**Greenhouse carrier robot: a four-wheeled electric carrier for crop crates**

**Who needs it and why**
- A university research group studies robots that work beside pickers. It needs a carrier that takes crates along greenhouse aisles and also serves as a platform for driving and mapping experiments.
- The group will open it, rewire it and repair it with its own tools.
- Two are built a year.

**Load and size**
- Payload 100 kg, in two 600 × 400 mm crates, lifted over an edge no higher than 950 mm
- At most 750 mm wide, 1,700 mm long and 1,800 mm high, with moving parts in any position
- Empty mass at most 350 kg
- Ground clearance at least 80 mm

**Driving**
- At least 0.45 m/s laden, on soil and concrete; short ramps of 10 %
- Outermost corner turns within a 2 m radius
- At least 3 h of driving per charge
- Manual driving from a wired hand control that can be lifted off

**Stopping**
- A stop control at each end cuts the drives, leaves the computer running and never lets the robot restart by itself
- Stops within 0.25 m; holds on the ramp without power

**Instruments and fittings supplied by the group**
- Lidar, 103.3 mm diameter × 72 mm, 1/4-20 thread; at least 70° of free view ahead
- Stereo camera, depth camera and satellite antenna
- 11.6 inch touchscreen, VESA 75; people pull on it with up to 200 N
- Charging coil, 164 mm diameter, facing backwards, centre 431 mm above the floor to suit the dock
- Lidar height adjustable by at least 150 mm without tools; it must not drop when released
- Obstacle sensing on all four sides

**Environment**
- Up to 45 °C, humid and dusty, with splashes from wet soil

## Design

**What the aisle and the load ask for**

Laden, the robot weighs about 291 + 100 = 391 kg, or 3,840 N. A 10 % ramp takes 384 N. I allow 5 % rolling resistance on soil, another 192 N, so the ramp needs 576 N at the tyres. The heavy items sit near the middle, so I count 980 N on each wheel, a little over a quarter. Two robots a year rule out tooling. Nearly everything I make must come from sawn tube, laser-cut sheet, turned bar, routed plate or a printer.

**Steered forks instead of skid steering**

Skid steering needs no steering parts, but it drags all four tyres sideways. With 0.7 friction and an 800 mm wheelbase, the resisting moment is about 0.7 × 3,840 × 0.8 / 4 = 538 N m. On a 444 mm track that takes 1,210 N forward on one side and the same backward on the other, together four times what the ramp needs. It would also tear up the aisle. The 2 m radius leaves room to steer like a car, so the front wheels stand in two forks that turn ±35°.

The rear axle's middle then runs on 800 / tan 35° = 1.14 m. The outermost corner, on the tray, runs on about 1.68 m.

**Batteries set the wheelbase**

Two 12 V, 130 Ah lead blocks, 37 kg each, lie low between the axles. Lithium would be lighter, but the mass limit doesn't call for it. The blocks and their gap fill 346 mm lengthwise. The rear tyre's radius of 210 mm and the front one's of 165 mm bring that to 721 mm, and an 800 mm wheelbase leaves the rest for clearance. Each block slides out to the right once the side guard, hold-down and gate are off.

**Frame, tray and skin**

The frame is 40 × 3 mm S235 square tube in three levels, with 25 mm tube for the corners and the tray supports. If the two waist rails alone carried batteries and payload at mid-wheelbase, each would see 1,707 × 0.8 / 4 / 2 = 171 N m, or 35 MPa.

The tray is folded from 2 mm steel, 660 × 890 mm, and takes both crates crosswise once the hand control is off. That box stands on two magnets and can hang on the mast. Three 25 mm tubes stiffen the tray. One alone under 1,000 N sees 1,000 × 0.53 / 4 = 133 N m, or 83 MPa.

Guards are folded sheet on rivet nuts. The bumpers are rigid PVC, routed and solvent-welded, which needs neither a mould nor paint.

**One motor and a solid rear axle**

Two hub motors would steer the torque, but they double the controllers and brakes. I use one 500 W motor with a 60:1 worm box and a 20:40 chain. It gives 1.77 × 60 × 0.57 × 2 × 0.95 = 115 N m at the axle, or 548 N at the tyres, and twice that for short peaks. The ramp's 576 N is slightly above the rating and well below the 1,095 N peak. At 2,700 rpm the robot runs 0.49 m/s.

Without a differential the rear tyres scrub at full lock, by about 19 % each. That adds roughly 2 × 0.7 × 980 × 0.19 = 261 N, and with rolling the total is 453 N. The parallel front tyres scrub too, so the tightest turns can pass the 548 N rating and then count on the peak.

The axle is 30 mm C45 in two sealed flange units. At each hub it steps down to 25 mm, 47 mm inside the wheel's middle. With the tyre also sliding sideways, the moment there is 980 × 0.047 + 0.7 × 980 × 0.21 = 190 N m, or 124 MPa, and about 150 MPa where the hub's keyseat begins, 5 mm further out. Normalised C45 yields at about 305 MPa, so it bears a single slide. Fatigue isn't shown: the shoulder is drawn sharp and needs a radius, then a sum with both notches. A jack bolt under the gearbox tensions the chain.

The worm doesn't reliably lock, so the motor has a spring-applied 2 N m brake. Through both reductions it holds 2 × 120 / 0.21 = 1,143 N.

**Steering by chain**

A 60 W motor with 6.5:1 and 133:1 reductions lies under the steering deck. One chain drives the left fork and a second joins both forks. The distances between the sprockets are 17 and 33 whole pitches, so the chains close without odd links.

Turning a standing wheel takes about 0.7 × 980 N × 0.04 m = 27 N m, or 55 N m for both. The drive gives 65 N m rated and 130 N m at its current limit. Lock to lock takes 3.4 s.

The stems carry the side load. A tyre sliding sideways pushes 686 N at the floor, 381 mm below the middle of the lower bearing: 261 N m on a 25 mm seat is 171 MPa. That is too close to the yield of S235, so the stems are 42CrMo4, preheated for welding. The upper bearing has two rows because the chains pull above it. Limit switches act at ±35° and welded posts stop the finger at ±37°.

**The mast and its instruments**

A 40 × 2 mm tube is screwed to the rear at two heights, 294 mm apart. A 200 N pull at the screen's upper edge gives 200 × 531 mm = 106 N m at the upper bracket, or 30 MPa.

Inside it a 30 mm tube carries the lidar, antenna and depth camera through a 200 mm stroke. A star knob clamps it. A sprung acetal pad presses with about 215 N when the screw behind its spring sits 1.8 mm inside the boss. With 0.15 to 0.25 friction on pad and bush, it drags with 65 to 108 N against the head's 43 N.

Three 8 mm stays carry the antenna above the lidar. One stands behind and two at 45° to the front, which leaves ±41° ahead free.

**Power, stopping and cables**

Both stop buttons act on a two-channel safety relay. It drops two contactors in series and lets the brake close. The computer is fed ahead of the contactors, and only the start button resets the relay. Most of the electronics sit on one zinc-plated shelf above the batteries, and the power cables pass it in grommets. My interface board lies in a closed box. Three leads to the head hang in a loop that pays out the stroke. Twelve ultrasonic sensors look out on all four sides.

Wheels, gearmotors, chains, bearings, batteries, controllers and switches are bought.

**Assembly and service**

The frame is welded and coated, then takes the traction drive, axle, forks and wheels. The fitted shelf goes in from above and the batteries from the right. Guards, bumpers, cover, tray and mast follow. Reaching the electronics from above means lifting the tray, six screws, and then the cover, four more.

**Check against the brief**

- Payload: 100 kg and the batteries put 35 MPa on the rails, and the 100 kg at most 83 MPa on a stiffener, of S235's 235; a load test is still due. Two crates fit, with the hand control lifted off.
- Loading edge: met from the sides, 845 of 950 mm; the handles at the ends reach 1,012 mm, so crates go in from the sides.
- Width: met, 660 mm over the tray and about 680 mm over the front tyres at full lock, of 750.
- Length: met, about 1,530 of 1,700 mm from screen to nose.
- Height: met, 1,410 mm, or 1,610 mm with the mast raised, of 1,800.
- Mass: met, 291 of 350 kg.
- Ground clearance: met, 100 mm against 80.
- Speed: met, 0.49 m/s at rated motor speed against 0.45; level soil takes 192 of the rated 548 N, and the tyres may flatten by 19 mm.
- Ramp: met for short runs, on peak torque, 576 of 1,095 N.
- Turning: met by geometry, 1.68 of 2 m. The parallel front wheels and solid axle will push it wider, so it needs a test on soil.
- Driving time: 3.12 kWh × 0.8 / 640 W = 3.9 h by rated capacity; to be tested, as lead blocks give less at this current.
- Hand control: met, the wired box tilts off its two 60 N magnets.
- Stop function: met by the circuit. Stopping distance: to be tested.
- Holding on the ramp: met, 1,143 N against 384 N.
- Instruments: the lidar's thread and the screen's VESA 75 fit; the group must still confirm the hole patterns of the cameras, antenna and coil, and the lidar's dowel holes.
- Lidar view: met, 82° ahead against 70° at the lidar's own height; the load and the front handle hide some of the floor ahead.
- Height adjustment: met, 200 mm against 150. Not dropping: to be tested; the lowest drag is 2 × 0.15 × 215 = 65 N, 22 N above the head's weight. Fingers may be under the head, and with the screw flush the pad's 170 N would leave only 8 N. The price is that raising the head can take about 150 N.
- Pull on the screen: met at the mast for a straight pull backwards, 30 of 235 MPa. A sideways pull twists the mast where it is slotted for the stroke's stop, and is to be worked out and tested.
- Coil height: met, 431 mm. The screen overhangs the coil by about 240 mm, so the dock must stay below 1.05 m there, which the group must still confirm.
- Obstacle sensing: fitted on all four sides; coverage to be tested.
- Heat, dust and splashes: to be tested.
- Repair: the screws take common hex keys and spanners, the lidar's a 3/16 inch key.

Some weak spots are left. There is no drive release, so towing means taking out the chain's connecting link. That also parts the wheels from their only brake, and on a ramp the robot would roll away. Two rubber wheel chocks, not in the model yet, must therefore come with each robot, to be set on the downhill side of the rear tyres before the link is opened. Safe towing is still missed: before release the robot must also get a rigid towbar, which the model doesn't have. Its fixing to the frame has still to be worked out, for at least the 576 N of the laden ramp. The tray's stiffeners end 5 mm short of the rails, and the 2 mm sheet bridges that gap. The rail's rounded edge makes it 9 mm to where the sheet rests. With the crates on all three stiffeners, one end's 190 N × 9 mm on 25 mm of sheet gives about 100 MPa. The whole load on one stiffener would give 270 MPa, above S235's yield, so the stiffeners must grow from 520 to 528 mm, which brings that down to 150 MPa. The mast's upper screws clamp through PVC, which creeps, so they need retightening. Before release, steel sleeves must carry the clamping through it. Sideways stability with a high load needs a tilt test.

design.py (build123d, millimetres) builds the pieces and their assembly, and ends with product, the parts list, where each made piece names the folder of its shop programs. Its other words: bodies: what moves as one, the first standing still; joins: how the copies of a body hold; joints: a tree, each at 0 in the pose drawn; after: joints that move first; holds_by: the pair that keeps a setting, or hand, or load; stops: copies that meet at the end of a range; couples: gears, screws, belts and cables; followers: pushed along until they touch; rolls: how it runs on the floor; cables: drawn only; order: each copy with the way it comes from, and how far; show: about six seconds of the product at work; comes_out: pulls right out; along: threaded on before the wire is fixed; in_place: wound, tied or threaded where it sits; carries: the load of its use; yearly: how many are made in a year; spec: the ratings, loads, sizes and flows of such a product; drives: what moves each axis; tools: tool points with their payload; unit: two parts of one bought reducer or screw. Part 1 of 5:

FILE: design.py
"""AgriCobIoT II: a four-wheeled greenhouse carrier with a chain-driven rear axle and two chain-steered forks.
x to the right, y forward, z up; the origin lies on the floor under the middle of the rear axle."""
import math
from collections import namedtuple
from functools import cache

from build123d import *
from build123d.topology import SkipClean


SIDES = (-1, 1)  # left, right
UP, DOWN, FORE, AFT, LEFT, RIGHT = (0, 0, 1), (0, 0, -1), (0, 1, 0), (0, -1, 0), (-1, 0, 0), (1, 0, 0)
CLEAR = {3: 3.4, 4: 4.5, 5: 5.5, 6: 6.6, 8: 9, 10: 11, 14: 15.5}  # ISO 273, medium
PITCH = {3: 0.5, 4: 0.7, 5: 0.8, 6: 1, 8: 1.25, 10: 1.5}
SKIN, SHEET, BRACKET, PLATE, HEAVY = 2, 3, 4, 8, 12  # thicknesses; thin sheet is bent on its own thickness as radius
RIVET_NUTS = {5: (7, 11, 8), 6: (9, 12, 9)}  # hole, length once set, length of thread
SLIP = 0.02  # comes off a shaft that slides into its bearings and hubs
VENT = 4  # lets the air out of a tube that is welded shut

# ---- Chassis: three levels of square tube
TUBE, POST, TUBE_WALL = 40, 25, 3
FRAME_X, FRAME_REAR, FRAME_FRONT = 290, -60, 845
MID_Y = (FRAME_REAR + FRAME_FRONT) / 2  # guards and bumpers repeat, turned about this point
BAY_Z, WAIST_Z, UPPER_Z = 120, 490, 725  # centre lines of the three levels
BAY_TOP, WAIST_BOTTOM, WAIST_TOP = BAY_Z + TUBE / 2, WAIST_Z - TUBE / 2, WAIST_Z + TUBE / 2
UPPER_BOTTOM, FRAME_TOP = UPPER_Z - TUBE / 2, UPPER_Z + TUBE / 2
RAIL_X, POST_X = FRAME_X - TUBE / 2, FRAME_X - POST / 2
BAY_X, BAY_YS = 102, (190, 620)
BAY_MID, BAY_INSIDE = sum(BAY_YS) / 2, BAY_YS[1] - BAY_YS[0] - TUBE
END_YS = (FRAME_REAR + TUBE / 2, FRAME_FRONT - TUBE / 2)
CORNER_YS = (FRAME_REAR + POST / 2, FRAME_FRONT - POST / 2)
CROSS_YS = (END_YS[0], *BAY_YS)  # the waist's cross tubes
CROSS_HOLE = (200, 10)  # rivet nuts for shelf and top cover

# ---- Tray and handles
TRAY_W, TRAY_L, TRAY_RIM, TRAY_Y, TRAY_Z = 660, 890, 34, 365, 811  # TRAY_Z: its underside
TRAY_FLOOR = TRAY_Z + SKIN
TRAY_RAIL_L, STIFFENER_L, STIFFENER_YS, HANDLE_STAY_W = 750, 520, (-300, 0, 300), 20
HANDLE_D, HANDLE_WALL, HANDLE_X, HANDLE_R, HANDLE_FOOT, HANDLE_TOP = 25, 2, 158, 70, 798, 1000
HANDLE_Y = TRAY_L / 2 + HANDLE_D / 2

# ---- Bumpers: rigid PVC, corners at 45 degrees
BODY_X = FRAME_X + SKIN
BUMPER_Y, BUMPER_FLAT, BUMPER_DEPTH = -212, 165, 174  # rear face, half width of the flat, length of the top
BUMPER_WALL, BUMPER_LID, BUMPER_ROUND = 6, 15, 12
BUMPER_LOW, BUMPER_HIGH = 598, 650  # lower edge at the flat, and at the sides
BUMPER_TOP = FRAME_TOP + BUMPER_LID
CHAMFER = BODY_X - BUMPER_FLAT
CHEEK_L = CHAMFER * math.sqrt(2)
BUMPER_BOLT, BUMPER_SLOT, FRONT_RECESS = (274, -49), (12, 7), (510, 18)  # the slots let the face seat on the arm plate first
ARM_END = BUMPER_Y + BUMPER_WALL + PLATE  # the arms carry bumpers and mast
SENSOR_Z, SENSOR_X, SENSOR_D, SENSOR_HOLE = 683, 105, 20, 21
SENSOR_PLATE, SENSOR_SCREW = (63, 31, 3), 20
SIDE_SENSOR = (300, 640)  # from the middle, and height
# Console, from the left: places on the bumper's top, measured from its rear edge
BUTTON_AT, STOP_AT, ROCKER_AT, DISPLAY_AT = (-187, 87), (-146, 62), (-89, 62), (0, 60)
LAMP_AT, METER_AT, SELECTOR_AT, ISOLATOR_AT = (73, 52), (123, 52), (119, 100), (185, 87)
DEVICE_THREAD, DEVICE_HOLE, DEVICE_L, PANEL = 22, 22.5, 40, 5  # IEC 60947-5-1, 22 mm; PANEL: what the pockets leave
NOTCH_W, NOTCH_OUT, NOTCH_L, LUG_H = 3.2, 1.8, 8, 2.5  # that standard's key notch, which keeps a control from turning
ISOLATOR_THREAD, ISOLATOR_HOLE, ISOLATOR_BEZEL, ISOLATOR_STUD, STUD_L = 30, 30.5, (38, 4), 8, 14  # barrel and studs lie under the panel
ROCKER_CUT, METER_CUT, CUT_R, LAMP_D = (30, 24), (56, 25), 3.5, 12
STEREO, STEREO_SCREW, STEREO_DIP, STEREO_RISE = (157, 36, 47), 50, 20, 33  # looks down over the front bumper's edge
STEREO_BRACKET, STEREO_BEND, STEREO_Y = (124, 38, 52), 70, 95  # width, foot, flange; bend and screws from the bumper's edge

# ---- Guards and panels
GUARD_X, GUARD_LOW, GUARD_TOP, GUARD_CORNER, GUARD_LAP = FRAME_X + SHEET, 478, 662, -71, 38
GUARD_INNER = ((171, 614), (171, 563), (194, 452))  # the wing's inner edge: run from the corner, height
GUARD_SCREW_ZS = (570, 640)
SIDE_SCREW_YS = (-410, -137, 137, 410)
SKIRT_LOW, SKIRT_FOOT, SKIRT_HEAD = 260, 160, 250
SPLASH_PLAN, SPLASH_HOLE = ((130, -195, 3), (130, -184, 3), (170, -184, 5), (258, -92, 5), (258, -43, 3)), (-90, -150)  # over the rear tyres
CHARGE_SOCKET, CHARGE_SOCKET_AT = (26, 36, 12), (155, 578)  # run from the wheel guard's corner, height
PANEL_Y, PANEL_TOP, PANEL_LOW, PANEL_WIDE, PANEL_NARROW, PANEL_LIP = -208, 596, 314, 156, 101, 18
PANEL_SCREW, LEAD_HOLE, LEAD_HOLE_D = (84, 359), (30, 580), 12
CHIN_X, CHIN_L, CHIN_SCREWS = 120, 172, [(s * x, 832) for s in SIDES for x in (35, 85)]
COVER = (516, 859)  # over the electronics, clear of the welds round the tray posts
COVER_SCREWS = [(s * CROSS_HOLE[0], t * (MID_Y - END_YS[0] - CROSS_HOLE[1])) for s in SIDES for t in SIDES]
COVER_HOLES = ((-226, 12), (4, 12), (0, 770))
CHARGER, CHARGER_AT, CHARGER_SCREW = (95, 42, 70), (-98.5, 576), (41.5, -12)  # behind the rear panel

# ---- Wheels
REAR_R, REAR_W, REAR_X, REAR_RIM = 210, 165, 222, 102
FRONT_R, FRONT_W, FRONT_RIM, WHEELBASE = 165, 125, 76, 800
TREAD_DEPTH, TREAD_SLANT = 5, 27
WHEEL_PCD, WHEEL_PILOT, WHEEL_DISC = 100, 60, 4  # 4 x 100 wheel face

# ---- Chains: ISO 606 08B-1
LINK, ROLLER, CHAIN_INSIDE, LINK_T, LINK_H, TOOTH_W = 12.7, 8.5, 7.8, 1.6, 11.8, 7.2
SMALL, LARGE = 20, 40
SMALL_HUB, SPROCKET_L, LARGE_HUB, LARGE_L = 64, 28, 80, 50  # stock sprockets: hub, length
KEY_W, KEY_H, KEY_SEAT, KEY_TOP = 8, 7, 4, 3.3  # DIN 6885 A
KEY_L, STEM_KEY_L, LARGE_KEY_L, HUB_KEY_L = 36, 63, 45, 50  # the round ends of the first two lie outside their hubs
TURNBUCKLE_LINKS = 7  # pitches that a chain turnbuckle takes up
KEY_AT, LARGE_KEY_AT = (SPROCKET_L - TOOTH_W) / 2, (LARGE_L - TOOTH_W) / 2  # from the teeth to the middle of the hub
SHAFT, END_THREAD, END_PITCH, END_L, RELIEF = 25, 20, 1.5, 33, (17.6, 3)  # M20 x 1.5 with its DIN 76 relief

# ---- Traction
AXLE_D, AXLE_SHOULDER, HUB_L, HUB_FLANGE, HUB_BOSS, HUB_FLANGE_T = 30, 175, 60, 128, 50, 12
HUB_FACE = REAR_X - WHEEL_DISC / 2 - AXLE_SHOULDER
AXLE_SEAT_END = AXLE_SHOULDER + HUB_L - 2
AXLE_PLATE_X, UNIT_BOLTS, UNIT_FOOT, UNIT_SET_SCREW = 118, 117, 13, 35  # UCFL206
CHAIN_X, TRACTION_LINKS = 56, 58
MOTOR_PLATE_X, OUTPUT_Y, OUTPUT_Z, TAKE_UP = 26, -32, 380, (-4, 12)  # TAKE_UP: how far the gearbox slides down and up
WormCase = namedtuple("WormCase", "centres half width height bolt_circle")  # four M8 on the bolt circle
Motor = namedtuple("Motor", "d length lead")
TRACTION_CASE, STEERING_CASE = WormCase(63, 72, 106, 174, 95), WormCase(50, 60, 92, 144, 85)
TRACTION_MOTOR, STEERING_MOTOR, MOTOR_FACE, OUTPUT_L = Motor(100, 135, 70), Motor(63, 160, 110), 80, 70
BRAKE_D, BRAKE_L, BRAKE_DISC, PLANETARY_D, PLANETARY_L = 84, 36, (62, 7), 72, 65
TRACTION_RATIO, STEERING_WORM_RATIO, STEERING_PLANETARY_RATIO = 60, 40, 6.5 * 10 / 3
JACK_BLOCK, JACK_END, JACK_Z, JACK_SCREW_YS, JACK_BOLT_L = (25, 84, 20), 14, 260, (32, 56), 50  # ends and screws from the jack bolt
ENCODER_D, ENCODER_L, ENCODER_SHAFT, ENCODER_PILOT, ENCODER_PCD = 50, 40, 8, 30, 40
BELL_FLANGE, BELL_FLANGE_T, BELL_BORE, BELL_DEPTH, BELL_SCREW = 80, 5, 47, 36, 32  # carries an encoder and hides its coupling
COUPLING_AT, COUPLING_SCREW_ZS = 5.5, (4, 21)

# ---- Steering
LOCK, HARD_STOP = 35, 37
FORK_X, STEERING_SPAN = 33 * LINK / 2, 17 * LINK
STEERING_Y = WHEELBASE - math.sqrt(STEERING_SPAN**2 - FORK_X**2)
DECK_Z, DECK_X, DECK_REAR, DECK_FRONT = WAIST_BOTTOM - HEAVY, 282, BAY_YS[1] + TUBE / 2, 860
HOOD, HOOD_Y, HOOD_GAP, HOOD_POST, HOOD_POSTS_AT = (526, 169), 768.5, 9, 120, ((-110, 790), (70, 790))  # over the steering chains
FORK_INSIDE, FORK_W, FORK_EYE, CROWN_Z = 142, 80, 22, 357
STEM_SPIGOT, STEM_FLAT, STEM_COLLAR, STEM_SHOULDER = 28, 11, 44, 32  # the flat sets the crown square to the keyseat
HEAD_BEARING, WHEEL_BEARING = (25, 52, 15, 33.6), (20, 47, 14, 28.6)  # 6205 and 6204: bore, outside, width, inner ring
TOP_BEARING = (25, 52, 20.6, 37)  # 3205, two rows: takes the pull of both chains
HEAD_BEARING_Z, RING_Z = 374, 488
TOP_BEARING_Z = RING_Z - TOP_BEARING[2]
SEAT_PRESS = 0.02  # N7 seats for the outer rings
HOUSING_D, HOUSING_FLANGE, HOUSING_FLANGE_T, HOUSING_BORE = 66, 118, 12, 45
HOUSING_BOLTS = [(s * 29, t * 41) for s in SIDES for t in SIDES]
RING_D, RING_L = 36, 6
HUB_ZS = (RING_Z + RING_L, RING_Z + RING_L + SPROCKET_L)  # the two hubs on each stem
STACK_TOP = HUB_ZS[1] + SPROCKET_L + RING_L
FINGER_ANGLE, FINGER_L, FINGER_W, FINGER_HUB = 215, 106, 12, 24
SWITCH, SWITCH_AT, SWITCH_HOLES, PLUNGER_OUT, PLUNGER_PRESSED = (49, 24, 17.5), 61.5, (12.7, -17), 10, 1
STOP_D, STOP_L, STOP_RADIUS = 20, 50, 100
WHEEL_HUB_HALF, AXLE_SPACER_D = 45, 26

# ---- Mast
MAST_WALL, MAST_LOW, MAST_TOP = 2, 340, 1215
MAST_BRACKET_T = 6
MAST_FRONT = BUMPER_Y - MAST_BRACKET_T
MAST_FOOT_T = PANEL_Y - MAST_FRONT
MAST_Y, MAST_REAR = MAST_FRONT - TUBE / 2, MAST_FRONT - TUBE
MAST_BRACKET, MAST_SCREWS = (102, 46), [(s * 43, t * 11) for s in SIDES for t in SIDES]
INNER, INNER_LOW, INNER_TOP, STROKE = 30, 780, 1249, 200
GUIDE_PLAY, BUSH_L, BUSH_FLANGE, SHOE_L, SHOE_SPIGOT = 0.5, 40, 3, 20, 25  # plastic guides between the two tubes
MAST_STOP_Z, MAST_SLOT, CLAMP_Z, CLAMP_BOSS = 900, 10.5, 1130, (20, 12)
DRAG_Z, DRAG_BOSS, DRAG_BORE, DRAG_THREAD, DRAG_TAP = 1195, (26, 42), 14, 16, 20  # a sprung pad bears the unclamped head
DRAG_PAD, DRAG_SPRING, DRAG_WIRE, DRAG_FREE, DRAG_COILS = (13.7, 12), (13, 17.2), 2, 26, 5  # 24.5 N/mm, 215 N as fitted
LEAD_CLAMP, LEAD_CLAMP_SCREW, LEAD_PITCH, HEAD_LEAD_D = (36, 14, 8), 13, 5, 4  # three leads to the head, in front of the mast
HEAD_CLAMP_AT, MAST_CLAMP_Z, LOOP_YS, LOOP_ZS = (-44, 97), 1025, (-118, -188), (850, 1060)  # their loop pays out the stroke
COIL_Z, COIL_D, COIL_FLANGE, COIL_DOME, COIL_RING = 431, 164, 8, (134, 26), 154
COIL_SCREWS = [(s * 62, t * 64) for s in SIDES for t in SIDES]
COIL_PLATE = ((110, 91), (81, -87))  # upper and lower corner
GLASS, GLASS_ROOM, GLASS_BED, GLASS_RECESS = (260, 146, 2), 1.2, 1, 4
SCREEN, SCREEN_BEZEL, SCREEN_LEAN, SCREEN_Y, SCREEN_Z, VESA = (278, 170, 45), 8, 30, -445, 1158, 75
AERIAL_X, AERIAL_Z, AERIAL_L, AERIAL_LEAN, SMA = 36, 861, 125, 9, 6.35  # SMA: 1/4-36 UNS
HEAD_Y, HEAD_X, HEAD_FRONT = -319, 87, -212
LIDAR_D, LIDAR_BASE, LIDAR_WINDOW, LIDAR_H, LIDAR_THREAD = 103.3, 19, 39, 72, 6.35  # 1/4-20 UNC
LIDAR_PINS, PIN_D, PIN_PRESS = [(s * 44.45, 0) for s in SIDES], 4, 0.03  # two dowels 3.5 inches apart
LIDAR_Z = INNER_TOP + BRACKET
STAY_D, STAY_R, CAP_T, POST_H = 8, 58, 6, 50
STAY_ANGLES = (270, 45, 135)  # the front pair leaves the view ahead free
HEAD_POSTS = [(s * 42, t * 20) for s in SIDES for t in SIDES]
ANTENNA_Z = LIDAR_Z + LIDAR_H + CAP_T + POST_H + SHEET
ANTENNA_SCREWS, ANTENNA_PLATE_X, CAMERA_LIP = [(s * 20.3, t * 41.9) for s in SIDES for t in SIDES], 93, 40  # ARINC 743 holes
DEPTH_CAMERA, DEPTH_SCREW, DEPTH_DROP = (165, 36, 32), 70, 26  # in front of the antenna plate's flange
DEPTH_PLUG, DEPTH_PLUG_X, ANTENNA_PLUG = (11, 22), 28, (16, 34)
HEAD_BOX, HEAD_BOX_X, HEAD_BOX_SCREWS, COAX_AT = (58, 66, 30), 56, [(72, s * 22) for s in SIDES], (68, 0)
HEAD_SOCKETS = {-1: (-64, -46), 1: (46,)}  # on the front of the left and the right box

# ---- Hand control box
BOX, BOX_AT, BOX_LID, BOX_WALL, BOX_SCREW, BOX_FIXING = (160, 110, 110), (-222, -5), 18, 3, (72, 47), 28
BOX_GLANDS, SEAL_T = ((-32, 58), (5, 63)), 1.5
MAGNET = (31, 6)  # the box stands on two; out of the tray it hangs by them on the mast's rear face
JOYSTICKS_AT, POT_AT, HORN_AT = ((-38, -12), (46, -12)), (3, -12), (-54, 26)

# ---- Batteries and electronics
BATTERY, BATTERY_GAP, BATTERY_PLAY, BATTERY_POLE, POLE_H = (345, 170, 285), 6, 3, (135, -53), 14
BATTERY_Z, ROD_X, ROD_Y, ROD_L, ROD_BELOW, CLAMP_W = BAY_TOP + SHEET, 56, 184, 320, 12, 30
BATTERY_TOP, BATTERY_LID, BATTERY_RIM = BATTERY_Z + BATTERY[2], 2, 10  # the lid stands out from the case; the tray's rim
TRAY_INSIDE = (BATTERY[0] / 2 - BATTERY_LID + BATTERY_PLAY, BATTERY[1] + BATTERY_GAP / 2 - BATTERY_LID + BATTERY_PLAY)  # from the middle to the rim
GATE_EDGE, GATE_L, GATE_SCREWS_AT = 205, 300, [(193, s * 110) for s in SIDES]  # the tray's right rim unscrews
POLE_FUSE, POLE_FUSE_STRAP = (30, 72, 14), 4
SHELF_X, SHELF_REAR, SHELF_FRONT, SHELF_Z = 245, -40, 640, WAIST_TOP + BRACKET
GROMMET_D, DRIVE_HOLE = 44, (MOTOR_PLATE_X - TRACTION_CASE.width / 2, OUTPUT_Y + MOTOR_FACE + TRACTION_MOTOR.lead)
SMALL_GROMMET_D = 20
SMALL_GROMMETS_AT = {"encoder": (-160, 586), "motor": (MOTOR_FACE + STEERING_MOTOR.lead, 586), "plus": (BATTERY_POLE[0], 355), "minus": (BATTERY_POLE[0], 420)}
FOOT_T, FOOT_OUT = 3, 7  # mounting feet of the bought units, and how far their holes lie out
UNITS = {  # place on the shelf, and size of the case
    "Traction controller": ((-150, 70), (150, 80, 50)),
    "Contactor": ((150, 25), (70, 55, 66)),
    "Second contactor": ((150, 120), (70, 55, 66)),
    "Safety relay": ((45, 15), (60, 90, 45)),
    "Precharge resistor": ((45, 100), (50, 22, 16)),
    "Steering fuse": ((50, 152), (60, 24, 22)),
    "Fuse box": ((165, 280), (100, 70, 35)),
    "Converter": ((40, 280), (80, 74, 32)),
    "Encoder card": ((35, 385), (70, 50, 22)),
    "Computer": ((-115, 500), (200, 140, 60)),
    "Router": ((68, 550), (83, 74, 25)),
    "Steering driver": ((185, 500), (70, 90, 30)),
}
BOARD, BOARD_R, BOARD_AT, BOARD_HOLE, BOARD_POST = (180, 120, 1.6), 3, (-130, 302), (84, 54), 11
BOARD_Z = SHELF_Z + BOARD_POST
BOARD_BOX, BOARD_LID, BOARD_LID_SCREW, CABLE_SEAL = (214, 154, 41), 4, (99, 69), (184, 136, 2)
BOARD_WINDOWS = (((124, 30), (0, 43)), ((160, 30), (1, -43)))  # in the lid, over the plugs
BOARD_RESTS = [(40 * k, s * 45) for k in (-1, 0, 1) for s in SIDES]  # pins under the rows of plugs
SENSOR_PLUGS = [(-50 + 20 * k, y, 4) for y in (36, 50) for k in range(6)]  # place on the board, diameter of the lead
BOARD_PLUGS = {"supply": (-68, -50, 5), "safe": (-51, -50, 4), "coil": (-38, -50, 4), "brake": (-25, -50, 5), "traction": (-12, -50, 3), "steering": (5, -50, 5),
               "lamp": (22, -50, 3), "mode": (35, -50, 4), "display": (52, -50, 4), "computer": (70, -50, 4), "hand": (50, -36, 8), "stick": (72, -36, 8)}


# ======================================================================== helpers
BASE = (Align.CENTER, Align.CENTER, Align.MIN)


def at(origin, z=UP, x=None):
    """A place: the piece's z axis along z, its x axis along x."""
    return Location(Plane(origin, x_dir=x or (FORE if abs(z[0]) > 0.9 else RIGHT), z_dir=z))


def outline(*corners, plane=Plane.XY):
    """A face through corners (x, y) or (x, y, radius)."""
    with BuildSketch(plane) as sketch:
        points = [c[:2] for c in corners]
        clockwise = sum(a[0] * b[1] - a[1] * b[0] for a, b in zip(points, points[1:] + points[:1])) < 0
        Polygon(*(points[::-1] if clockwise else points), align=None)
        for x, y, radius in (c for c in corners if len(c) == 3):
            fillet(sketch.vertices().sort_by_distance((x, y, 0))[0], radius)
    return sketch.sketch


def both_sides(*corners):
    """The corners of a right half, followed by their mirror images."""
    return (*corners, *((-c[0], *c[1:]) for c in reversed(corners)))


def turn(*corners, plane=Plane.XZ, axis=Axis.Z, mode=Mode.ADD):
    """Revolves a profile of (radius, height) corners."""
    revolve(outline(*corners, plane=plane), axis, mode=mode)


def block(size, z=0, centre=(0, 0), radius=0, mode=Mode.ADD):
    """An upright block with rounded corners that stands on height z."""
    with BuildSketch(Plane.XY.offset(z)) as sketch:
        with Locations(centre):
            RectangleRounded(*size[:2], radius) if radius else Rectangle(*size[:2])
    extrude(sketch.sketch, size[2], mode=mode)


def rods(d, length, *starts, way=UP, mode=Mode.ADD):
    """Cylinders that run from each start along way."""
    with Locations(*(at((*p, 0)[:3], way) for p in starts)):
        Cylinder(d / 2, length, align=BASE, mode=mode)


def holes(d, depth, *mouths, way=UP):
    """Holes that run from each mouth along way."""
    rods(d, depth, *mouths, way=way, mode=Mode.SUBTRACT)


def hexagon(flats, z, height, mode=Mode.ADD):
    with BuildSketch(Plane.XY.offset(z)) as sketch:
        RegularPolygon(flats / 2, 6, major_radius=False)
    extrude(sketch.sketch, height, mode=mode)


def slots(length, width, depth, *places, mode=Mode.SUBTRACT):
    """Round-ended slots, each along its place's x axis, rising from it."""
    with BuildSketch(*(Plane(p) for p in places)) as sketch:
        SlotOverall(length, width)
    extrude(sketch.sketch.faces(), depth, mode=mode)


def circle_of(count, diameter, start=0, z=0):
    return [(*tuple(Vector(diameter / 2, 0).rotate(Axis.Z, start + 360 * k / count))[:2], z) for k in range(count)]


def square_tube(size, length, plane, wall=TUBE_WALL):
    """EN 10219 square tube, centred on the plane."""
    with BuildSketch(plane) as sketch:
        RectangleRounded(size, size, wall + 1)
        RectangleRounded(size - 2 * wall, size - 2 * wall, 1, mode=Mode.SUBTRACT)
    extrude(sketch.sketch, length / 2, both=True)


def lip(a, b, t, flat, angle=90, radius=None, ears=0):
    """Folds a flange up from the edge a-b of a sheet that lies to the left of it; ears lengthen its flat part."""
    a, b, radius = Vector(a), Vector(b), radius or t
    along = (b - a).normalized()
    plane = Plane(a, x_dir=(along.Y, -along.X, 0), z_dir=-along)
    bend = Axis(a + Vector(0, 0, radius + t), -along)
    revolve(outline((0, 0), (0, t), (-(b - a).length, t), (-(b - a).length, 0), plane=Plane(a, x_dir=-along, z_dir=-plane.x_dir)), bend, angle)
    leg = outline((0, 0), (flat, 0), (flat, t), (0, t), plane=plane.offset(ears)).rotate(bend, angle)
    extrude(leg, (b - a).length + 2 * ears, dir=along)


def keyway(bore, z, length):
    block((bore / 2 + KEY_TOP, KEY_W, length), z, ((bore / 2 + KEY_TOP) / 2, 0), mode=Mode.SUBTRACT)


def keyseats(shaft, length, *zs):
    slots(length, KEY_W, KEY_H, *(at((shaft / 2 - KEY_SEAT, 0, z), RIGHT, UP) for z in zs))


def keyed_holes(d, depth, *mouths):
    """Panel holes, each with a key notch toward +x."""
    holes(d, depth, *mouths)
    slots(NOTCH_L, NOTCH_W, depth, *(Pos(*p) * Pos(d / 2 + NOTCH_OUT - NOTCH_L / 2, 0) for p in mouths))


def case_bolts(case):
    return circle_of(4, case.bolt_circle, 45)


def worm_axis(case):
    """y and z of the worm in its case."""
    return -case.centres, -case.width / 2


def threaded_end(z, shaft=SHAFT):
    """Profile corners from a shaft's end at z on over relief and thread to the axis."""
    neck, tip = RELIEF[0] / 2, z + END_L
    return [(shaft / 2, z - 1), (shaft / 2 - 1, z), (neck, z), (neck, z + RELIEF[1]), (END_THREAD / 2, z + RELIEF[1]),
            (END_THREAD / 2, tip - 1.5), (END_THREAD / 2 - 1.5, tip), (0, tip)]


def sleeve(outside, bore, length, edge=0.5):
    """A turned sleeve with broken edges."""
    with BuildPart() as part:
        rods(outside, length, (0, 0))
        holes(bore, length, (0, 0))
        chamfer(part.edges().filter_by(GeomType.CIRCLE), edge)
    return part.part


def stop_frame(side, angle):
    """The steering finger's own frame, on the floor, when the forks stand at side * angle."""
    return Pos(FORK_X, WHEELBASE) * Rot(0, 0, FINGER_ANGLE + side * angle)


def flat(place, x=0, y=0):
    """Where a point of a place lies in plan."""
    return tuple((place * Pos(x, y)).position)[:2]


SWITCH_PLACES = [stop_frame(s, LOCK) * Pos(SWITCH_AT, s * (FINGER_W / 2 - PLUNGER_PRESSED + PLUNGER_OUT), HUB_ZS[0]) * Rot(0, 0, 90 + 90 * s) for s in SIDES]
SWITCH_FIXINGS = [flat(p, s * SWITCH_HOLES[0], SWITCH_HOLES[1]) for p in SWITCH_PLACES for s in SIDES]
STOP_POSTS_AT = [flat(stop_frame(s, HARD_STOP), STOP_RADIUS, s * (FINGER_W + STOP_D) / 2) for s in SIDES]
UNIT_FIXINGS = [(x + s * (size[0] / 2 + FOOT_OUT), y) for (x, y), size in UNITS.values() for s in SIDES]
UNIT_FIXINGS += [(BOARD_AT[0], BOARD_AT[1] + s * (BOARD_BOX[1] / 2 + FOOT_OUT)) for s in SIDES]
BOARD_FIXINGS = [(s * BOARD_HOLE[0], t * BOARD_HOLE[1]) for s in SIDES for t in SIDES]
BOARD_LID_FIXINGS = [(s * BOARD_LID_SCREW[0], t * BOARD_LID_SCREW[1]) for s in SIDES for t in SIDES]
STAY_ENDS = [flat(Rot(0, 0, angle), STAY_R) for angle in STAY_ANGLES]
SHELF_FIXINGS = [(s * CROSS_HOLE[0], y + CROSS_HOLE[1]) for y in BAY_YS for s in SIDES]
TRAY_FIXINGS = [(s * POST_X, y) for s in SIDES for y in STIFFENER_YS]


# ======================================================================== chassis
def make_side_rail():
    """Waist and upper rail; +x is the outside. In the waist, the top holes vent the corner uprights."""
    with BuildPart() as part:
        square_tube(TUBE, FRAME_FRONT - FRAME_REAR, Plane.XZ)
        holes(RIVET_NUTS[5][0], TUBE_WALL, *((TUBE / 2, y, 0) for y in SIDE_SCREW_YS), way=LEFT)
        holes(RIVET_NUTS[6][0], TUBE_WALL, *((BUMPER_BOLT[0] - RAIL_X, s * (MID_Y - BUMPER_BOLT[1]), TUBE / 2) for s in SIDES), way=DOWN)
    return part.part


def make_cross_tube():
    with BuildPart() as part:
        square_tube(TUBE, 2 * RAIL_X - TUBE, Plane.YZ)
        holes(RIVET_NUTS[6][0], TUBE_WALL, *((s * CROSS_HOLE[0], CROSS_HOLE[1], TUBE / 2) for s in SIDES), way=DOWN)
    return part.part


def vented_tube(size, length, plane):
    """A plain length of tube with one vent hole."""
    way = RIGHT if plane == Plane.XY else UP
    with BuildPart() as part:
        square_tube(size, length, plane)
        holes(VENT, TUBE_WALL, tuple(Vector(way) * -size / 2), way=way)
    return part.part


def make_bay_cross():
    return vented_tube(TUBE, 2 * BAY_X + TUBE, Plane.YZ)


def make_bay_rail():
    return vented_tube(TUBE, BAY_INSIDE, Plane.XZ)


def make_bay_upright():
    return vented_tube(TUBE, WAIST_BOTTOM - BAY_TOP, Plane.XY)


def make_side_upright():
    return vented_tube(TUBE, UPPER_BOTTOM - WAIST_TOP, Plane.XY)


def make_bumper_arm():
    return vented_tube(TUBE, FRAME_REAR - ARM_END, Plane.XZ)


def make_tray_post():
    return vented_tube(POST, TRAY_Z - FRAME_TOP, Plane.XY)


def make_tray_prop():
    return vented_tube(POST, TRAY_Z - POST - FRAME_TOP, Plane.XY)


def make_corner_upright():
    with BuildPart() as part:
        square_tube(POST, UPPER_BOTTOM - WAIST_TOP, Plane.XY)
        holes(RIVET_NUTS[5][0], TUBE_WALL, *((POST / 2, 0, z - (UPPER_BOTTOM + WAIST_TOP) / 2) for z in GUARD_SCREW_ZS), way=LEFT)
    return part.part


def make_tray_rail():
    with BuildPart() as part:
        square_tube(POST, TRAY_RAIL_L, Plane.XZ)
        holes(RIVET_NUTS[6][0], TUBE_WALL, *((0, y, POST / 2) for y in STIFFENER_YS), way=DOWN)
    return part.part


def make_axle_plate():
    """Carries a bearing unit; the axle rises into its slot. Origin on the axle."""
    top, front, rear, low, slot = WAIST_BOTTOM - REAR_R, BAY_YS[0] - TUBE / 2, -105, -45, 22
    with BuildPart() as part:
        extrude(outline((front, top), (rear, top, 20), (rear, 100, 40), (-85, low, 20), (front, low)), PLATE)
        slots(-4 * low, 2 * slot, PLATE, Pos(0, slot + 2 * low) * Rot(0, 0, 90))
        holes(100, PLATE, (OUTPUT_Y, OUTPUT_Z - REAR_R))  # way in for the small sprocket and the key
        block((90, 130, PLATE), 0, (95, 140), 20, Mode.SUBTRACT)
        holes(CLEAR[14], PLATE, *((s * UNIT_BOLTS / 2, 0) for s in SIDES))
    return part.part


def make_motor_plate():
    """Hangs under two cross tubes; the gearbox slides in the slots, and the long leg takes the jack block. Origin on the output shaft."""
    top, front, half, slot = WAIST_BOTTOM - OUTPUT_Z, BAY_YS[0] + TUBE / 2 - OUTPUT_Y, 58, 15
    jack, leg, crown = JACK_Z - OUTPUT_Z, JACK_SCREW_YS[1] + 16, slot + TAKE_UP[1]
    with BuildPart() as part:
        extrude(outline((front, top), (-half, top, 10), (-half, -half, 10), (-slot, -half, 5), (-slot, crown, 12), (slot, crown, 12),
                        (slot, jack - 15, 5), (leg, jack - 15, 8), (leg, -50, 30), (130, 35, 30), (front, 45, 5)), HEAVY)
        slots(CLEAR[8] + TAKE_UP[1] - TAKE_UP[0], CLEAR[8], HEAVY, *(Pos(x, y + sum(TAKE_UP) / 2) * Rot(0, 0, 90) for x, y, _ in case_bolts(TRACTION_CASE)))
        holes(8, HEAVY, *((x, jack) for x in JACK_SCREW_YS))
    return part.part


def make_jack_block():
    """Its bolt lifts the gearbox to tension the chain, and then bears the chain's pull. Origin on that bolt."""
    w, length, h = JACK_BLOCK
    with BuildPart() as part:
        block(JACK_BLOCK, -h / 2, (0, length / 2 - JACK_END))
        holes(8, h, (0, 0, -h / 2))
        holes(CLEAR[8], w, *((-w / 2, y, 0) for y in JACK_SCREW_YS), way=RIGHT)
    return part.part


def make_splash_plate():
    """Shuts the room behind the shelf against what the rear tyres throw up."""
    with BuildPart() as part:
        extrude(outline(*both_sides(*SPLASH_PLAN)), SKIN)
        holes(SMALL_GROMMET_D, SKIN, SPLASH_HOLE)
    return part.part


def make_steering_deck():
    """Carries both head housings and the steering gearmotor. Origin midway between the stems."""
    here = lambda points: [(p[0], p[1] - WHEELBASE) for p in points]
    with BuildPart() as part:
        extrude(outline(*both_sides((DECK_X, DECK_REAR - WHEELBASE, 5), (DECK_X, DECK_FRONT - WHEELBASE, 5))), HEAVY)
        for s in SIDES:
            holes(HOUSING_D + 0.5, HEAVY, (s * FORK_X, 0))
            holes(CLEAR[8], HEAVY, *((x + s * FORK_X, y) for x, y in HOUSING_BOLTS))
        holes(36, HEAVY, *here([(0, STEERING_Y)]))
        holes(CLEAR[8], HEAVY, *here((x, STEERING_Y + y) for x, y, _ in case_bolts(STEERING_CASE)))
        holes(4, HEAVY, *here(SWITCH_FIXINGS))
        holes(5, HEAVY, *here(HOOD_POSTS_AT))
        holes(6, HEAVY, *here(CHIN_SCREWS))
    return part.part


def make_chain_hood():
    """Drawn upside down. Its long flanges end above the deck, where the switches' cables pass; it leaves through either side."""
    x, y, top = HOOD[0] / 2 - 2 * SKIN, HOOD[1] / 2 - 2 * SKIN, HOOD_POST + SKIN
    rail = top - TUBE - 2
    with BuildPart() as part:
        block((2 * x, 2 * y, SKIN))
        for s in SIDES:
            lip((s * x, -s * (y - 2)), (s * x, s * (y - 2)), SKIN, rail - 2 * SKIN, ears=3.8)
            lip((s * (x - 2), s * y), (-s * (x - 2), s * y), SKIN, top - HOOD_GAP - 2 * SKIN, ears=3.8)
        for s in SIDES:
            block((TUBE + 4, 2 * HOOD[1], top), rail, (s * RAIL_X, 0), mode=Mode.SUBTRACT)
        holes(CLEAR[5], SKIN, *((px, HOOD_Y - py) for px, py in HOOD_POSTS_AT))
    return part.part


def make_stop_post():
    with BuildPart() as part:
        rods(STOP_D, STOP_L, (0, 0))
    return part.part


def make_arm_plate():
    """Takes the screws through a bumper's face."""
    with BuildPart() as part:
        extrude(outline(*both_sides((54, -26, 5), (54, TUBE / 2, 5))), PLATE)
        holes(6, PLATE, *MAST_SCREWS)
    return part.part


def make_tail_plate():
    """Takes the mast's foot and the rear panel. Origin behind the coil."""
    with BuildPart() as part:
        extrude(outline(*both_sides((94, PANEL_SCREW[1] - COIL_Z - 14, 8), (94, -30, 20), (35, WAIST_TOP - COIL_Z + 6, 8))), PLATE)
        holes(6, PLATE, *MAST_SCREWS)
        holes(5, PLATE, *((s * PANEL_SCREW[0], PANEL_SCREW[1] - COIL_Z) for s in SIDES))
    return part.part


def make_battery_floor():
    """A tray with three rims: the batteries slide out to the right. A tongue at each end takes a tie rod."""
    x, y = TRAY_INSIDE[0] - SHEET, TRAY_INSIDE[1] - SHEET
    left, right, end = ROD_X - TUBE / 2, ROD_X + TUBE / 2, BAY_INSIDE / 2 - 2
    side = [(-x, y), (left, y, 8), (left, end, 5), (right, end, 5), (right, y, 8), (GATE_EDGE, y)]
    with BuildPart() as part:
        extrude(outline(*side, *((c[0], -c[1], *c[2:]) for c in reversed(side))), SHEET)
        lip((-x, y - 6), (-x, 6 - y), SHEET, BATTERY_RIM)
        for a, b in ((6 - x, left - 10), (right + 10, GATE_EDGE - 6)):
            lip((a, -y), (b, -y), SHEET, BATTERY_RIM)
            lip((b, y), (a, y), SHEET, BATTERY_RIM)
        holes(CLEAR[6], SHEET, *((ROD_X, s * ROD_Y) for s in SIDES))
        holes(RIVET_NUTS[6][0], SHEET, *GATE_SCREWS_AT)
        holes(12, SHEET, *((s * 45, t * 90) for s in SIDES for t in SIDES))  # drains
    return part.part


def make_battery_gate():
    """The tray's fourth rim. Origin in the middle of the tray."""
    root, half = TRAY_INSIDE[0] + 2 * SHEET, GATE_L / 2
    with BuildPart() as part:
        extrude(outline((root, -half), (GATE_EDGE, -half, 5), (GATE_EDGE, half, 5), (root, half)), SHEET)
        lip((root, half), (root, -half), SHEET, 2 * BATTERY_RIM)
        holes(CLEAR[6], SHEET, *GATE_SCREWS_AT)
    return part.part


def make_battery_clamp():
    with BuildPart() as part:
        block((CLAMP_W, 2 * ROD_Y + 18, PLATE), radius=6)
        holes(CLEAR[6], PLATE, *((0, s * ROD_Y) for s in SIDES))
    return part.part


def make_battery_pad():
    with BuildPart() as part:
        block((CLAMP_W, 2 * BATTERY[1], SHEET), radius=3)
    return part.part


def make_electronics_shelf():
    with BuildPart() as part:
        extrude(outline(*both_sides((SHELF_X, SHELF_REAR, 8), (SHELF_X, SHELF_FRONT, 8))), BRACKET)
        holes(CLEAR[6], BRACKET, *SHELF_FIXINGS)
        holes(GROMMET_D, BRACKET, DRIVE_HOLE)
        holes(SMALL_GROMMET_D, BRACKET, *SMALL_GROMMETS_AT.values())
        holes(4, BRACKET, *UNIT_FIXINGS)
    return part.part


def make_interface_board():
    with BuildPart() as part:
        block(BOARD, radius=BOARD_R)
        holes(3.2, BOARD[2], *BOARD_FIXINGS)
    return part.part


def make_cable_seal():
    """Glued over the windows of the board's box; each hole hugs one lead."""
    with BuildPart() as part:
        block(CABLE_SEAL, radius=5)
        for x, y, lead in (*SENSOR_PLUGS, *BOARD_PLUGS.values()):
            holes(lead, CABLE_SEAL[2], (x, y))
    return part.part


# ======================================================================== tray
def make_tray():
    x, y = TRAY_W / 2 - 2 * SKIN, TRAY_L / 2 - 2 * SKIN
    with BuildPart() as part:
        block((2 * x, 2 * y, SKIN))
        for s in SIDES:
            lip((s * x, -s * (y - 2)), (s * x, s * (y - 2)), SKIN, TRAY_RIM - 2 * SKIN, ears=3.8)
            lip((s * (x - 2), s * y), (-s * (x - 2), s * y), SKIN, TRAY_RIM - 2 * SKIN, ears=3.8)
        holes(CLEAR[6], SKIN, *TRAY_FIXINGS)
    return part.part


def make_tray_stiffener():
    with BuildPart() as part:
        square_tube(POST, STIFFENER_L, Plane.YZ)
    return part.part


def make_handle_stay():
    """Takes a handle's push from its leg to the nearest stiffener. Origin on the leg's axis."""
    with BuildPart() as part:
        extrude(outline(*both_sides((HANDLE_STAY_W / 2, STIFFENER_YS[-1] + POST / 2 - HANDLE_Y), (HANDLE_STAY_W / 2, -9))), HEAVY)
        holes(HANDLE_D, HEAVY, (0, 0))
    return part.part


def make_handle():
    height = HANDLE_TOP - HANDLE_FOOT
    with BuildPart() as part:
        with BuildLine(Plane.XZ) as path:
            FilletPolyline((-HANDLE_X, 0), (-HANDLE_X, height), (HANDLE_X, height), (HANDLE_X, 0), radius=HANDLE_R)
        with BuildSketch(Plane((-HANDLE_X, 0, 0))):
            Circle(HANDLE_D / 2)
            Circle(HANDLE_D / 2 - HANDLE_WALL, mode=Mode.SUBTRACT)
        sweep(path=path.line)
    return part.part


# ======================================================================== guards and panels
def sensor_holes(depth, *places, screw=3):
    holes(SENSOR_HOLE, depth, *places)
    holes(screw, depth, *((p[0] + s * SENSOR_SCREW, *p[1:]) for p in places for s in SIDES))


def make_side_guard():
    """Drawn from inside, origin at the middle of its upper edge."""
    low, end, lap = SKIRT_LOW + 2 * SKIN - FRAME_TOP, MID_Y - GUARD_CORNER + 10, MID_Y - GUARD_CORNER - GUARD_LAP - 3
    arch, step = GUARD_LOW - FRAME_TOP, GUARD_TOP + 1 - FRAME_TOP
    with BuildPart() as part:
        extrude(outline(*both_sides((SKIRT_FOOT, low), (SKIRT_HEAD, arch, 40), (lap, arch, 2), (lap, step, 1), (end, step), (end, 0))), SKIN)
        lip((-SKIRT_FOOT, low), (SKIRT_FOOT, low), SKIN, 20)
        holes(CLEAR[5], SKIN, *((y, z - FRAME_TOP) for y in SIDE_SCREW_YS for z in (WAIST_Z, UPPER_Z)))
        sensor_holes(SKIN, *((s * SIDE_SENSOR[0], SIDE_SENSOR[1] - FRAME_TOP) for s in SIDES), screw=CLEAR[3])
    return part.part


def make_top_cover():
    with BuildPart() as part:
        block((*COVER, SKIN), radius=5)
        holes(CLEAR[6], SKIN, *COVER_SCREWS)
        holes(GROMMET_D, SKIN, *((x, y - MID_Y) for x, y in COVER_HOLES))
    return part.part


def make_left_wheel_guard():
    """The wing under a bumper's cheek; origin at the foot of its corner."""
    edge, height = -2 * SHEET * math.tan(math.radians(22.5)), GUARD_TOP - GUARD_LOW
    lap = Vector(1, 0, 1).normalized()
    with BuildPart() as part:
        extrude(outline((edge, 0), (edge, height), *((-run, z - GUARD_LOW, 4) for run, z in GUARD_INNER)), SHEET)
        lip((edge, 0), (edge, height), SHEET, GUARD_LAP, 45)
        holes(CLEAR[5], SHEET, *(tuple(lap * (CORNER_YS[0] - GUARD_CORNER) + Vector(0, z - GUARD_LOW)) for z in GUARD_SCREW_ZS), way=(-1, 0, 1))
    return part.part


def make_right_wheel_guard():
    left = make_left_wheel_guard()
    with BuildPart() as part:
        mirror(left, Plane.XZ)
    return part.part


def make_rear_panel():
    """Drawn from inside (x to the robot's left), origin behind the coil."""
    top, low = PANEL_TOP - COIL_Z, PANEL_LOW - COIL_Z
    a, b = Vector(PANEL_NARROW, low), Vector(PANEL_WIDE, top)
    a = a + (b - a).normalized() * 3
    with BuildPart() as part:
        extrude(outline(*both_sides((PANEL_NARROW, low), (PANEL_WIDE, top))), SKIN)
        lip(a, b, SKIN, PANEL_LIP)
        lip((-b.X, b.Y), (-a.X, a.Y), SKIN, PANEL_LIP)
        lip((3 - PANEL_NARROW, low), (PANEL_NARROW - 3, low), SKIN, PANEL_LIP)
        holes(CLEAR[6], SKIN, *MAST_SCREWS)
        holes(CLEAR[5], SKIN, *((s * PANEL_SCREW[0], PANEL_SCREW[1] - COIL_Z) for s in SIDES))
        holes(CLEAR[5], SKIN, *((s * CHARGER_SCREW[0] - CHARGER_AT[0], CHARGER_AT[1] + CHARGER_SCREW[1] - COIL_Z) for s in SIDES))
        holes(LEAD_HOLE_D, SKIN, *((s * LEAD_HOLE[0], LEAD_HOLE[1] - COIL_Z) for s in SIDES))
    return part.part


def make_front_panel():
    """Closes the nose; its chin is screwed under the steering deck."""
    with BuildPart() as part:
        extrude(outline(*both_sides((CHIN_X, SHEET), (PANEL_WIDE, PANEL_TOP - DECK_Z, 3))), SHEET)
        lip((-CHIN_X, SHEET), (CHIN_X, SHEET), SHEET, CHIN_L)
        holes(CLEAR[6], SHEET, *((x, 0, 2 * MID_Y - PANEL_Y - y) for x, y in CHIN_SCREWS), way=AFT)
    return part.part


# ======================================================================== bumpers
BUMPER_PLAN = both_sides((BUMPER_FLAT, 0), (BODY_X, CHAMFER), (BODY_X, BUMPER_DEPTH))
BUMPER_BOLTS = [(s * BUMPER_BOLT[0], BUMPER_BOLT[1] - BUMPER_Y) for s in SIDES]
CONSOLE_HOLES = [(DEVICE_HOLE, 38, p) for p in (BUTTON_AT, STOP_AT, SELECTOR_AT)] + [(ISOLATOR_HOLE, 50, ISOLATOR_AT)]  # hole, pocket, place
FRONT_STOP_HOLE = CONSOLE_HOLES[1]  # a second stop button at the nose
CONSOLE_WINDOWS = [(ROCKER_CUT, ROCKER_AT), (METER_CUT, METER_AT)]
WINDOW_MARGIN = 5


def bumper_lid():
    with BuildPart() as part:
        extrude(outline(*BUMPER_PLAN), BUMPER_LID)
        fillet(part.edges().group_by(Axis.Z)[-1].sort_by(Axis.Y)[:-1], BUMPER_ROUND)
        slots(*BUMPER_SLOT, BUMPER_LID, *(Pos(*p) * Rot(0, 0, 90) for p in BUMPER_BOLTS))
    return part.part


def control_seat(hole, pocket, place):
    keyed_holes(hole, BUMPER_LID, place)
    holes(pocket, BUMPER_LID - PANEL, place)


def make_console_top():
    lid = bumper_lid()
    with BuildPart() as part:
        add(lid)
        for seat in CONSOLE_HOLES:
            control_seat(*seat)
        for (w, h), place in CONSOLE_WINDOWS:
            block((w, h, BUMPER_LID), 0, place, CUT_R, Mode.SUBTRACT)
            block((w + 2 * WINDOW_MARGIN, h + 2 * WINDOW_MARGIN, BUMPER_LID - PANEL), 0, place, CUT_R + WINDOW_MARGIN, Mode.SUBTRACT)
        holes(LAMP_D, BUMPER_LID, LAMP_AT)
    return part.part


def make_front_top():
    lid = bumper_lid()
    with BuildPart() as part:
        add(lid)
        block((FRONT_RECESS[0], 2 * FRONT_RECESS[1], BUMPER_LID), 0, (0, BUMPER_DEPTH), 8, Mode.SUBTRACT)
        holes(CLEAR[4], BUMPER_LID, *((s * STEREO_SCREW, STEREO_Y) for s in SIDES))
        control_seat(*FRONT_STOP_HOLE)
    return part.part


# Where the camera's back lies on its bracket, looking along z
STEREO_SEAT = Pos(0, 0, 2 * SHEET) * Rot(STEREO_DIP - 90, 0, 0) * Pos(0, -STEREO_RISE, -2 * SHEET) * Rot(180, 0, 0)

def make_stereo_bracket():
    """Its flange leans outward. Origin at the middle of the bend."""
    half, foot, flange = STEREO_BRACKET[0] / 2, *STEREO_BRACKET[1:]
    on_flange = lambda x: tuple((STEREO_SEAT * Pos(x, 0)).position)
    inward = tuple(-STEREO_SEAT.z_axis.direction)
    with BuildPart() as part:
        extrude(outline(*both_sides((half, 0), (half, foot, 6))), SHEET)
        lip((-half, 0), (half, 0), SHEET, flange, 90 - STEREO_DIP)
        holes(CLEAR[4], SHEET, *((s * STEREO_SCREW, STEREO_Y - STEREO_BEND) for s in SIDES))
        holes(CLEAR[4], SHEET, *(on_flange(s * STEREO_SCREW) for s in SIDES), way=inward)
        holes(16, SHEET, on_flange(0), way=inward)
    return part.part


def make_bumper_face():
    """A mitred strip; z = 0 is its outside, origin at the middle of its upper edge."""
    with BuildPart() as part:
        extrude(outline(*both_sides((BUMPER_FLAT, 0), (BUMPER_FLAT - BUMPER_WALL, BUMPER_WALL)), plane=Plane.XZ), FRAME_TOP - BUMPER_LOW, dir=AFT)
        sensor_holes(BUMPER_WALL, *((s * SENSOR_X, SENSOR_Z - FRAME_TOP) for s in SIDES))
        holes(CLEAR[6], BUMPER_WALL, *((x, UPPER_Z - FRAME_TOP + y) for x, y in MAST_SCREWS))
    return part.part


def make_bumper_cheek():
    """The same plate serves left and right, turned over."""
    with BuildPart() as part:
        extrude(outline((0, 0), (0, BUMPER_LOW - FRAME_TOP), (CHEEK_L, BUMPER_HIGH - FRAME_TOP), (CHEEK_L, 0)), BUMPER_WALL)
        sensor_holes(BUMPER_WALL, (CHEEK_L / 2, SENSOR_Z - FRAME_TOP))
    return part.part


def make_sensor_plate():
    with BuildPart() as part:
        block(SENSOR_PLATE, radius=3)
        chamfer(part.edges().group_by(Axis.Z)[-1], 0.5)
        holes(SENSOR_D, SENSOR_PLATE[2], (0, 0))
        holes(CLEAR[3], SENSOR_PLATE[2], *((s * SENSOR_SCREW, 0) for s in SIDES))
    return part.part


# ======================================================================== axle and steering
AXLE_KEYSEATS = [(AXLE_D, LARGE_KEY_L, CHAIN_X + LARGE_KEY_AT)] + [(SHAFT, HUB_KEY_L, s * (AXLE_SHOULDER + HUB_L / 2)) for s in SIDES]  # shaft, length, place
STEM_KEYSEATS = [(SHAFT, STEM_KEY_L, HUB_ZS[1] - CROWN_Z)]


def make_rear_axle():
    seat = SHAFT - SLIP
    half = [(AXLE_D / 2, AXLE_SHOULDER - 0.5), (AXLE_D / 2 - 0.5, AXLE_SHOULDER), (seat / 2, AXLE_SHOULDER), *threaded_end(AXLE_SEAT_END, seat)]
    with BuildPart() as part:
        turn(*half, *((r, -z) for r, z in reversed(half)))
        for shaft, length, z in AXLE_KEYSEATS:
            keyseats(shaft, length, z)
    return part.part


def make_rear_hub():
    bore, boss, flange, pilot, back = SHAFT / 2, HUB_BOSS / 2, HUB_FLANGE / 2, WHEEL_PILOT / 2 - 0.1, HUB_FACE - HUB_FLANGE_T
    with BuildPart() as part:
        turn((bore + 0.5, 0), (boss - 1, 0), (boss, 1), (boss, back - 3), (boss + 3, back), (flange - 1, back), (flange, back + 1), (flange, HUB_FACE - 1),
             (flange - 1, HUB_FACE), (pilot, HUB_FACE), (pilot, HUB_L - 1), (pilot - 1, HUB_L), (bore + 0.5, HUB_L), (bore, HUB_L - 0.5), (bore, 0.5))
        keyway(SHAFT, 0, HUB_L)
        holes(10, HUB_FLANGE_T, *circle_of(4, WHEEL_PCD, 45, back))
    return part.part


def make_encoder_bell():
    """Origin on the gearbox's end face; the side hole lets a key reach the coupling."""
    flange, bore, body, pilot, top = BELL_FLANGE / 2, BELL_BORE / 2, BELL_BORE / 2 + SHEET, ENCODER_PILOT / 2 + 0.05, BELL_DEPTH + SHEET
    with BuildPart() as part:
        turn((bore + 0.5, 0), (flange - 0.5, 0), (flange, 0.5), (flange, BELL_FLANGE_T - 0.5), (flange - 0.5, BELL_FLANGE_T), (body, BELL_FLANGE_T), (body, top - 0.5),
             (body - 0.5, top), (pilot + 0.5, top), (pilot, top - 0.5), (pilot, BELL_DEPTH), (bore, BELL_DEPTH), (bore, 0.5))
        holes(CLEAR[3], SHEET, *circle_of(3, ENCODER_PCD, 90, BELL_DEPTH))
        holes(CLEAR[5], BELL_FLANGE_T, *((s * BELL_SCREW, 0) for s in SIDES))
        holes(5, body, (0, 0, COUPLING_AT + COUPLING_SCREW_ZS[1]), way=FORE)
    return part.part


def make_fork_crown():
    """Overhangs the legs, so that each takes a fillet weld on both sides; the D-hole clocks the stem."""
    play = 0.15
    with BuildSketch() as hole:
        Circle(STEM_SPIGOT / 2 + play)
        split(bisect_by=Plane.YZ.offset(STEM_FLAT + play), keep=Keep.BOTTOM)
    with BuildPart() as part:
        block((FORK_INSIDE + 2 * PLATE + 10, FORK_W + 10, HEAVY), radius=5)
        extrude(hole.sketch, HEAVY, mode=Mode.SUBTRACT)
    return part.part


def make_fork_leg():
    """Origin on the wheel's axle."""
    top = CROWN_Z - HEAVY - FRONT_R
    with BuildPart() as part:
        extrude(outline(*both_sides((FORK_W / 2, top), (FORK_W / 2, top - 55, 30), (FORK_EYE, -FORK_EYE, FORK_EYE - 2))), PLATE)
        holes(10.5, PLATE, (0, 0))
    return part.part


def make_fork_stem():
    spigot, collar, shoulder, seat = STEM_SPIGOT / 2, STEM_COLLAR / 2, STEM_SHOULDER / 2, HEAD_BEARING_Z - CROWN_Z
    with BuildPart() as part:
        turn((0, -HEAVY), (spigot - 1, -HEAVY), (spigot, 1 - HEAVY), (spigot, 0), (collar, 0), (collar, 11), (collar - 1, 12), (shoulder, 12),
             (shoulder, seat - 0.5), (shoulder - 0.5, seat), ((SHAFT - SLIP) / 2, seat), *threaded_end(STACK_TOP - 1 - CROWN_Z, SHAFT - SLIP))
        block((spigot, STEM_SPIGOT, HEAVY), -HEAVY, (STEM_FLAT + spigot / 2, 0), mode=Mode.SUBTRACT)
        for shaft, length, z in STEM_KEYSEATS:
            keyseats(shaft, length, z)
    return part.part


def make_head_housing():
    """Origin on the flange's face, which bears under the deck. Seats for a 6205 below and a 3205 above."""
    body, flange, seat, bore, width = HOUSING_D / 2, HOUSING_FLANGE / 2, (HEAD_BEARING[1] - SEAT_PRESS) / 2, HOUSING_BORE / 2, HEAD_BEARING[2]
    low, top, under = HEAD_BEARING_Z - 2 - DECK_Z, RING_Z + 2 - DECK_Z, -HOUSING_FLANGE_T
    with BuildPart() as part:
        turn((seat + 1, low), (body - 1, low), (body, low + 1), (body, under), (flange - 1, under), (flange, under + 1), (flange, -1), (flange - 1, 0),
             (body, 0), (body, top - 1), (body - 1, top), (seat + 1, top), (seat, top - 1), (seat, TOP_BEARING_Z - DECK_Z), (bore, TOP_BEARING_Z - DECK_Z),
             (bore, low + 2 + width), (seat, low + 2 + width), (seat, low + 1))
        holes(8, HOUSING_FLANGE_T, *((x, y, under) for x, y in HOUSING_BOLTS))
    return part.part


def make_stem_spacer():
    return sleeve(STEM_SHOULDER, SHAFT + 0.5, TOP_BEARING_Z - HEAD_BEARING_Z - HEAD_BEARING[2])


def make_stem_ring():
    """One lies under the two hubs and one over them; the key's ends run on into them."""
    blank = sleeve(RING_D, SHAFT + 0.5, RING_L)
    with BuildPart() as part:
        add(blank)
        keyway(SHAFT, 0, RING_L)
    return part.part


def make_wheel_spacer():
    return sleeve(AXLE_SPACER_D, WHEEL_BEARING[0] + 0.5, FORK_INSIDE / 2 - WHEEL_HUB_HALF)


AXLE_TAP, AXLE_DRILL = 22, 28  # depth of thread and of drill in the front axle's ends


def make_front_axle():
    seat, collar, shoulder, end = (WHEEL_BEARING[0] - SLIP) / 2, AXLE_SPACER_D / 2, WHEEL_HUB_HALF - WHEEL_BEARING[2], FORK_INSIDE / 2 - 0.2
    half = [(collar, shoulder - 0.5), (collar - 0.5, shoulder), (seat, shoulder), (seat, end - 1), (seat - 1, end), (5, end),
            (5, end - AXLE_TAP), (4.25, end - AXLE_TAP), (4.25, end - AXLE_DRILL), (0, end - AXLE_DRILL - 2.5)]
    with BuildPart() as part:
        turn(*half, *((r, -z) for r, z in reversed(half)))
    return part.part


def make_steering_finger():
    """Keyed on the right stem; presses the limit switches, and meets the stop posts just beyond."""
    with BuildPart() as part:
        with BuildSketch() as sketch:
            Circle(FINGER_HUB)
            Rectangle(FINGER_L, FINGER_W, align=(Align.MIN, Align.CENTER))
            fillet(sketch.vertices().filter_by(lambda v: 0 < v.X < FINGER_HUB), 10)
            fillet(sketch.vertices().group_by(Axis.X)[-1], 2)
        extrude(amount=SPROCKET_L)
        holes(SHAFT, SPROCKET_L, (0, 0))
        with Locations(Rot(0, 0, -FINGER_ANGLE)):
            Box(SHAFT / 2 + KEY_TOP, KEY_W, SPROCKET_L, align=(Align.MIN, Align.CENTER, Align.MIN), mode=Mode.SUBTRACT)
    return part.part


# ======================================================================== mast
MAST_MID, INNER_MID = (MAST_LOW + MAST_TOP) / 2, (INNER_LOW + INNER_TOP) / 2
MAST_SLOT_L, MAST_SLOT_Z = STROKE + MAST_SLOT - 0.5, MAST_STOP_Z + STROKE / 2 - MAST_MID


def make_mast():
    front = lambda z, x=0: (x, TUBE / 2, z - MAST_MID)
    with BuildPart() as part:
        square_tube(TUBE, MAST_TOP - MAST_LOW, Plane.XY, MAST_WALL)
        slots(MAST_SLOT_L, MAST_SLOT, MAST_WALL, at((TUBE / 2, 0, MAST_SLOT_Z), LEFT, UP))
        holes(10, MAST_WALL, front(CLAMP_Z), way=AFT)
        holes(DRAG_BORE, MAST_WALL, front(DRAG_Z), way=AFT)
        holes(4, MAST_WALL, *(front(MAST_CLAMP_Z, s * LEAD_CLAMP_SCREW) for s in SIDES), way=AFT)
    return part.part


def make_inner_mast():
    with BuildPart() as part:
        square_tube(INNER, INNER_TOP - INNER_LOW, Plane.XY)
        holes(RIVET_NUTS[6][0], TUBE_WALL, (INNER / 2, 0, MAST_STOP_Z - INNER_MID), way=LEFT)
    return part.part


def tube_plug(size, z, height):
    """A square that enters a tube, with a groove in each face for the tube's seam."""
    block((size, size, height), z, radius=2)
    holes(6, height, *circle_of(4, size + 4, z=z))
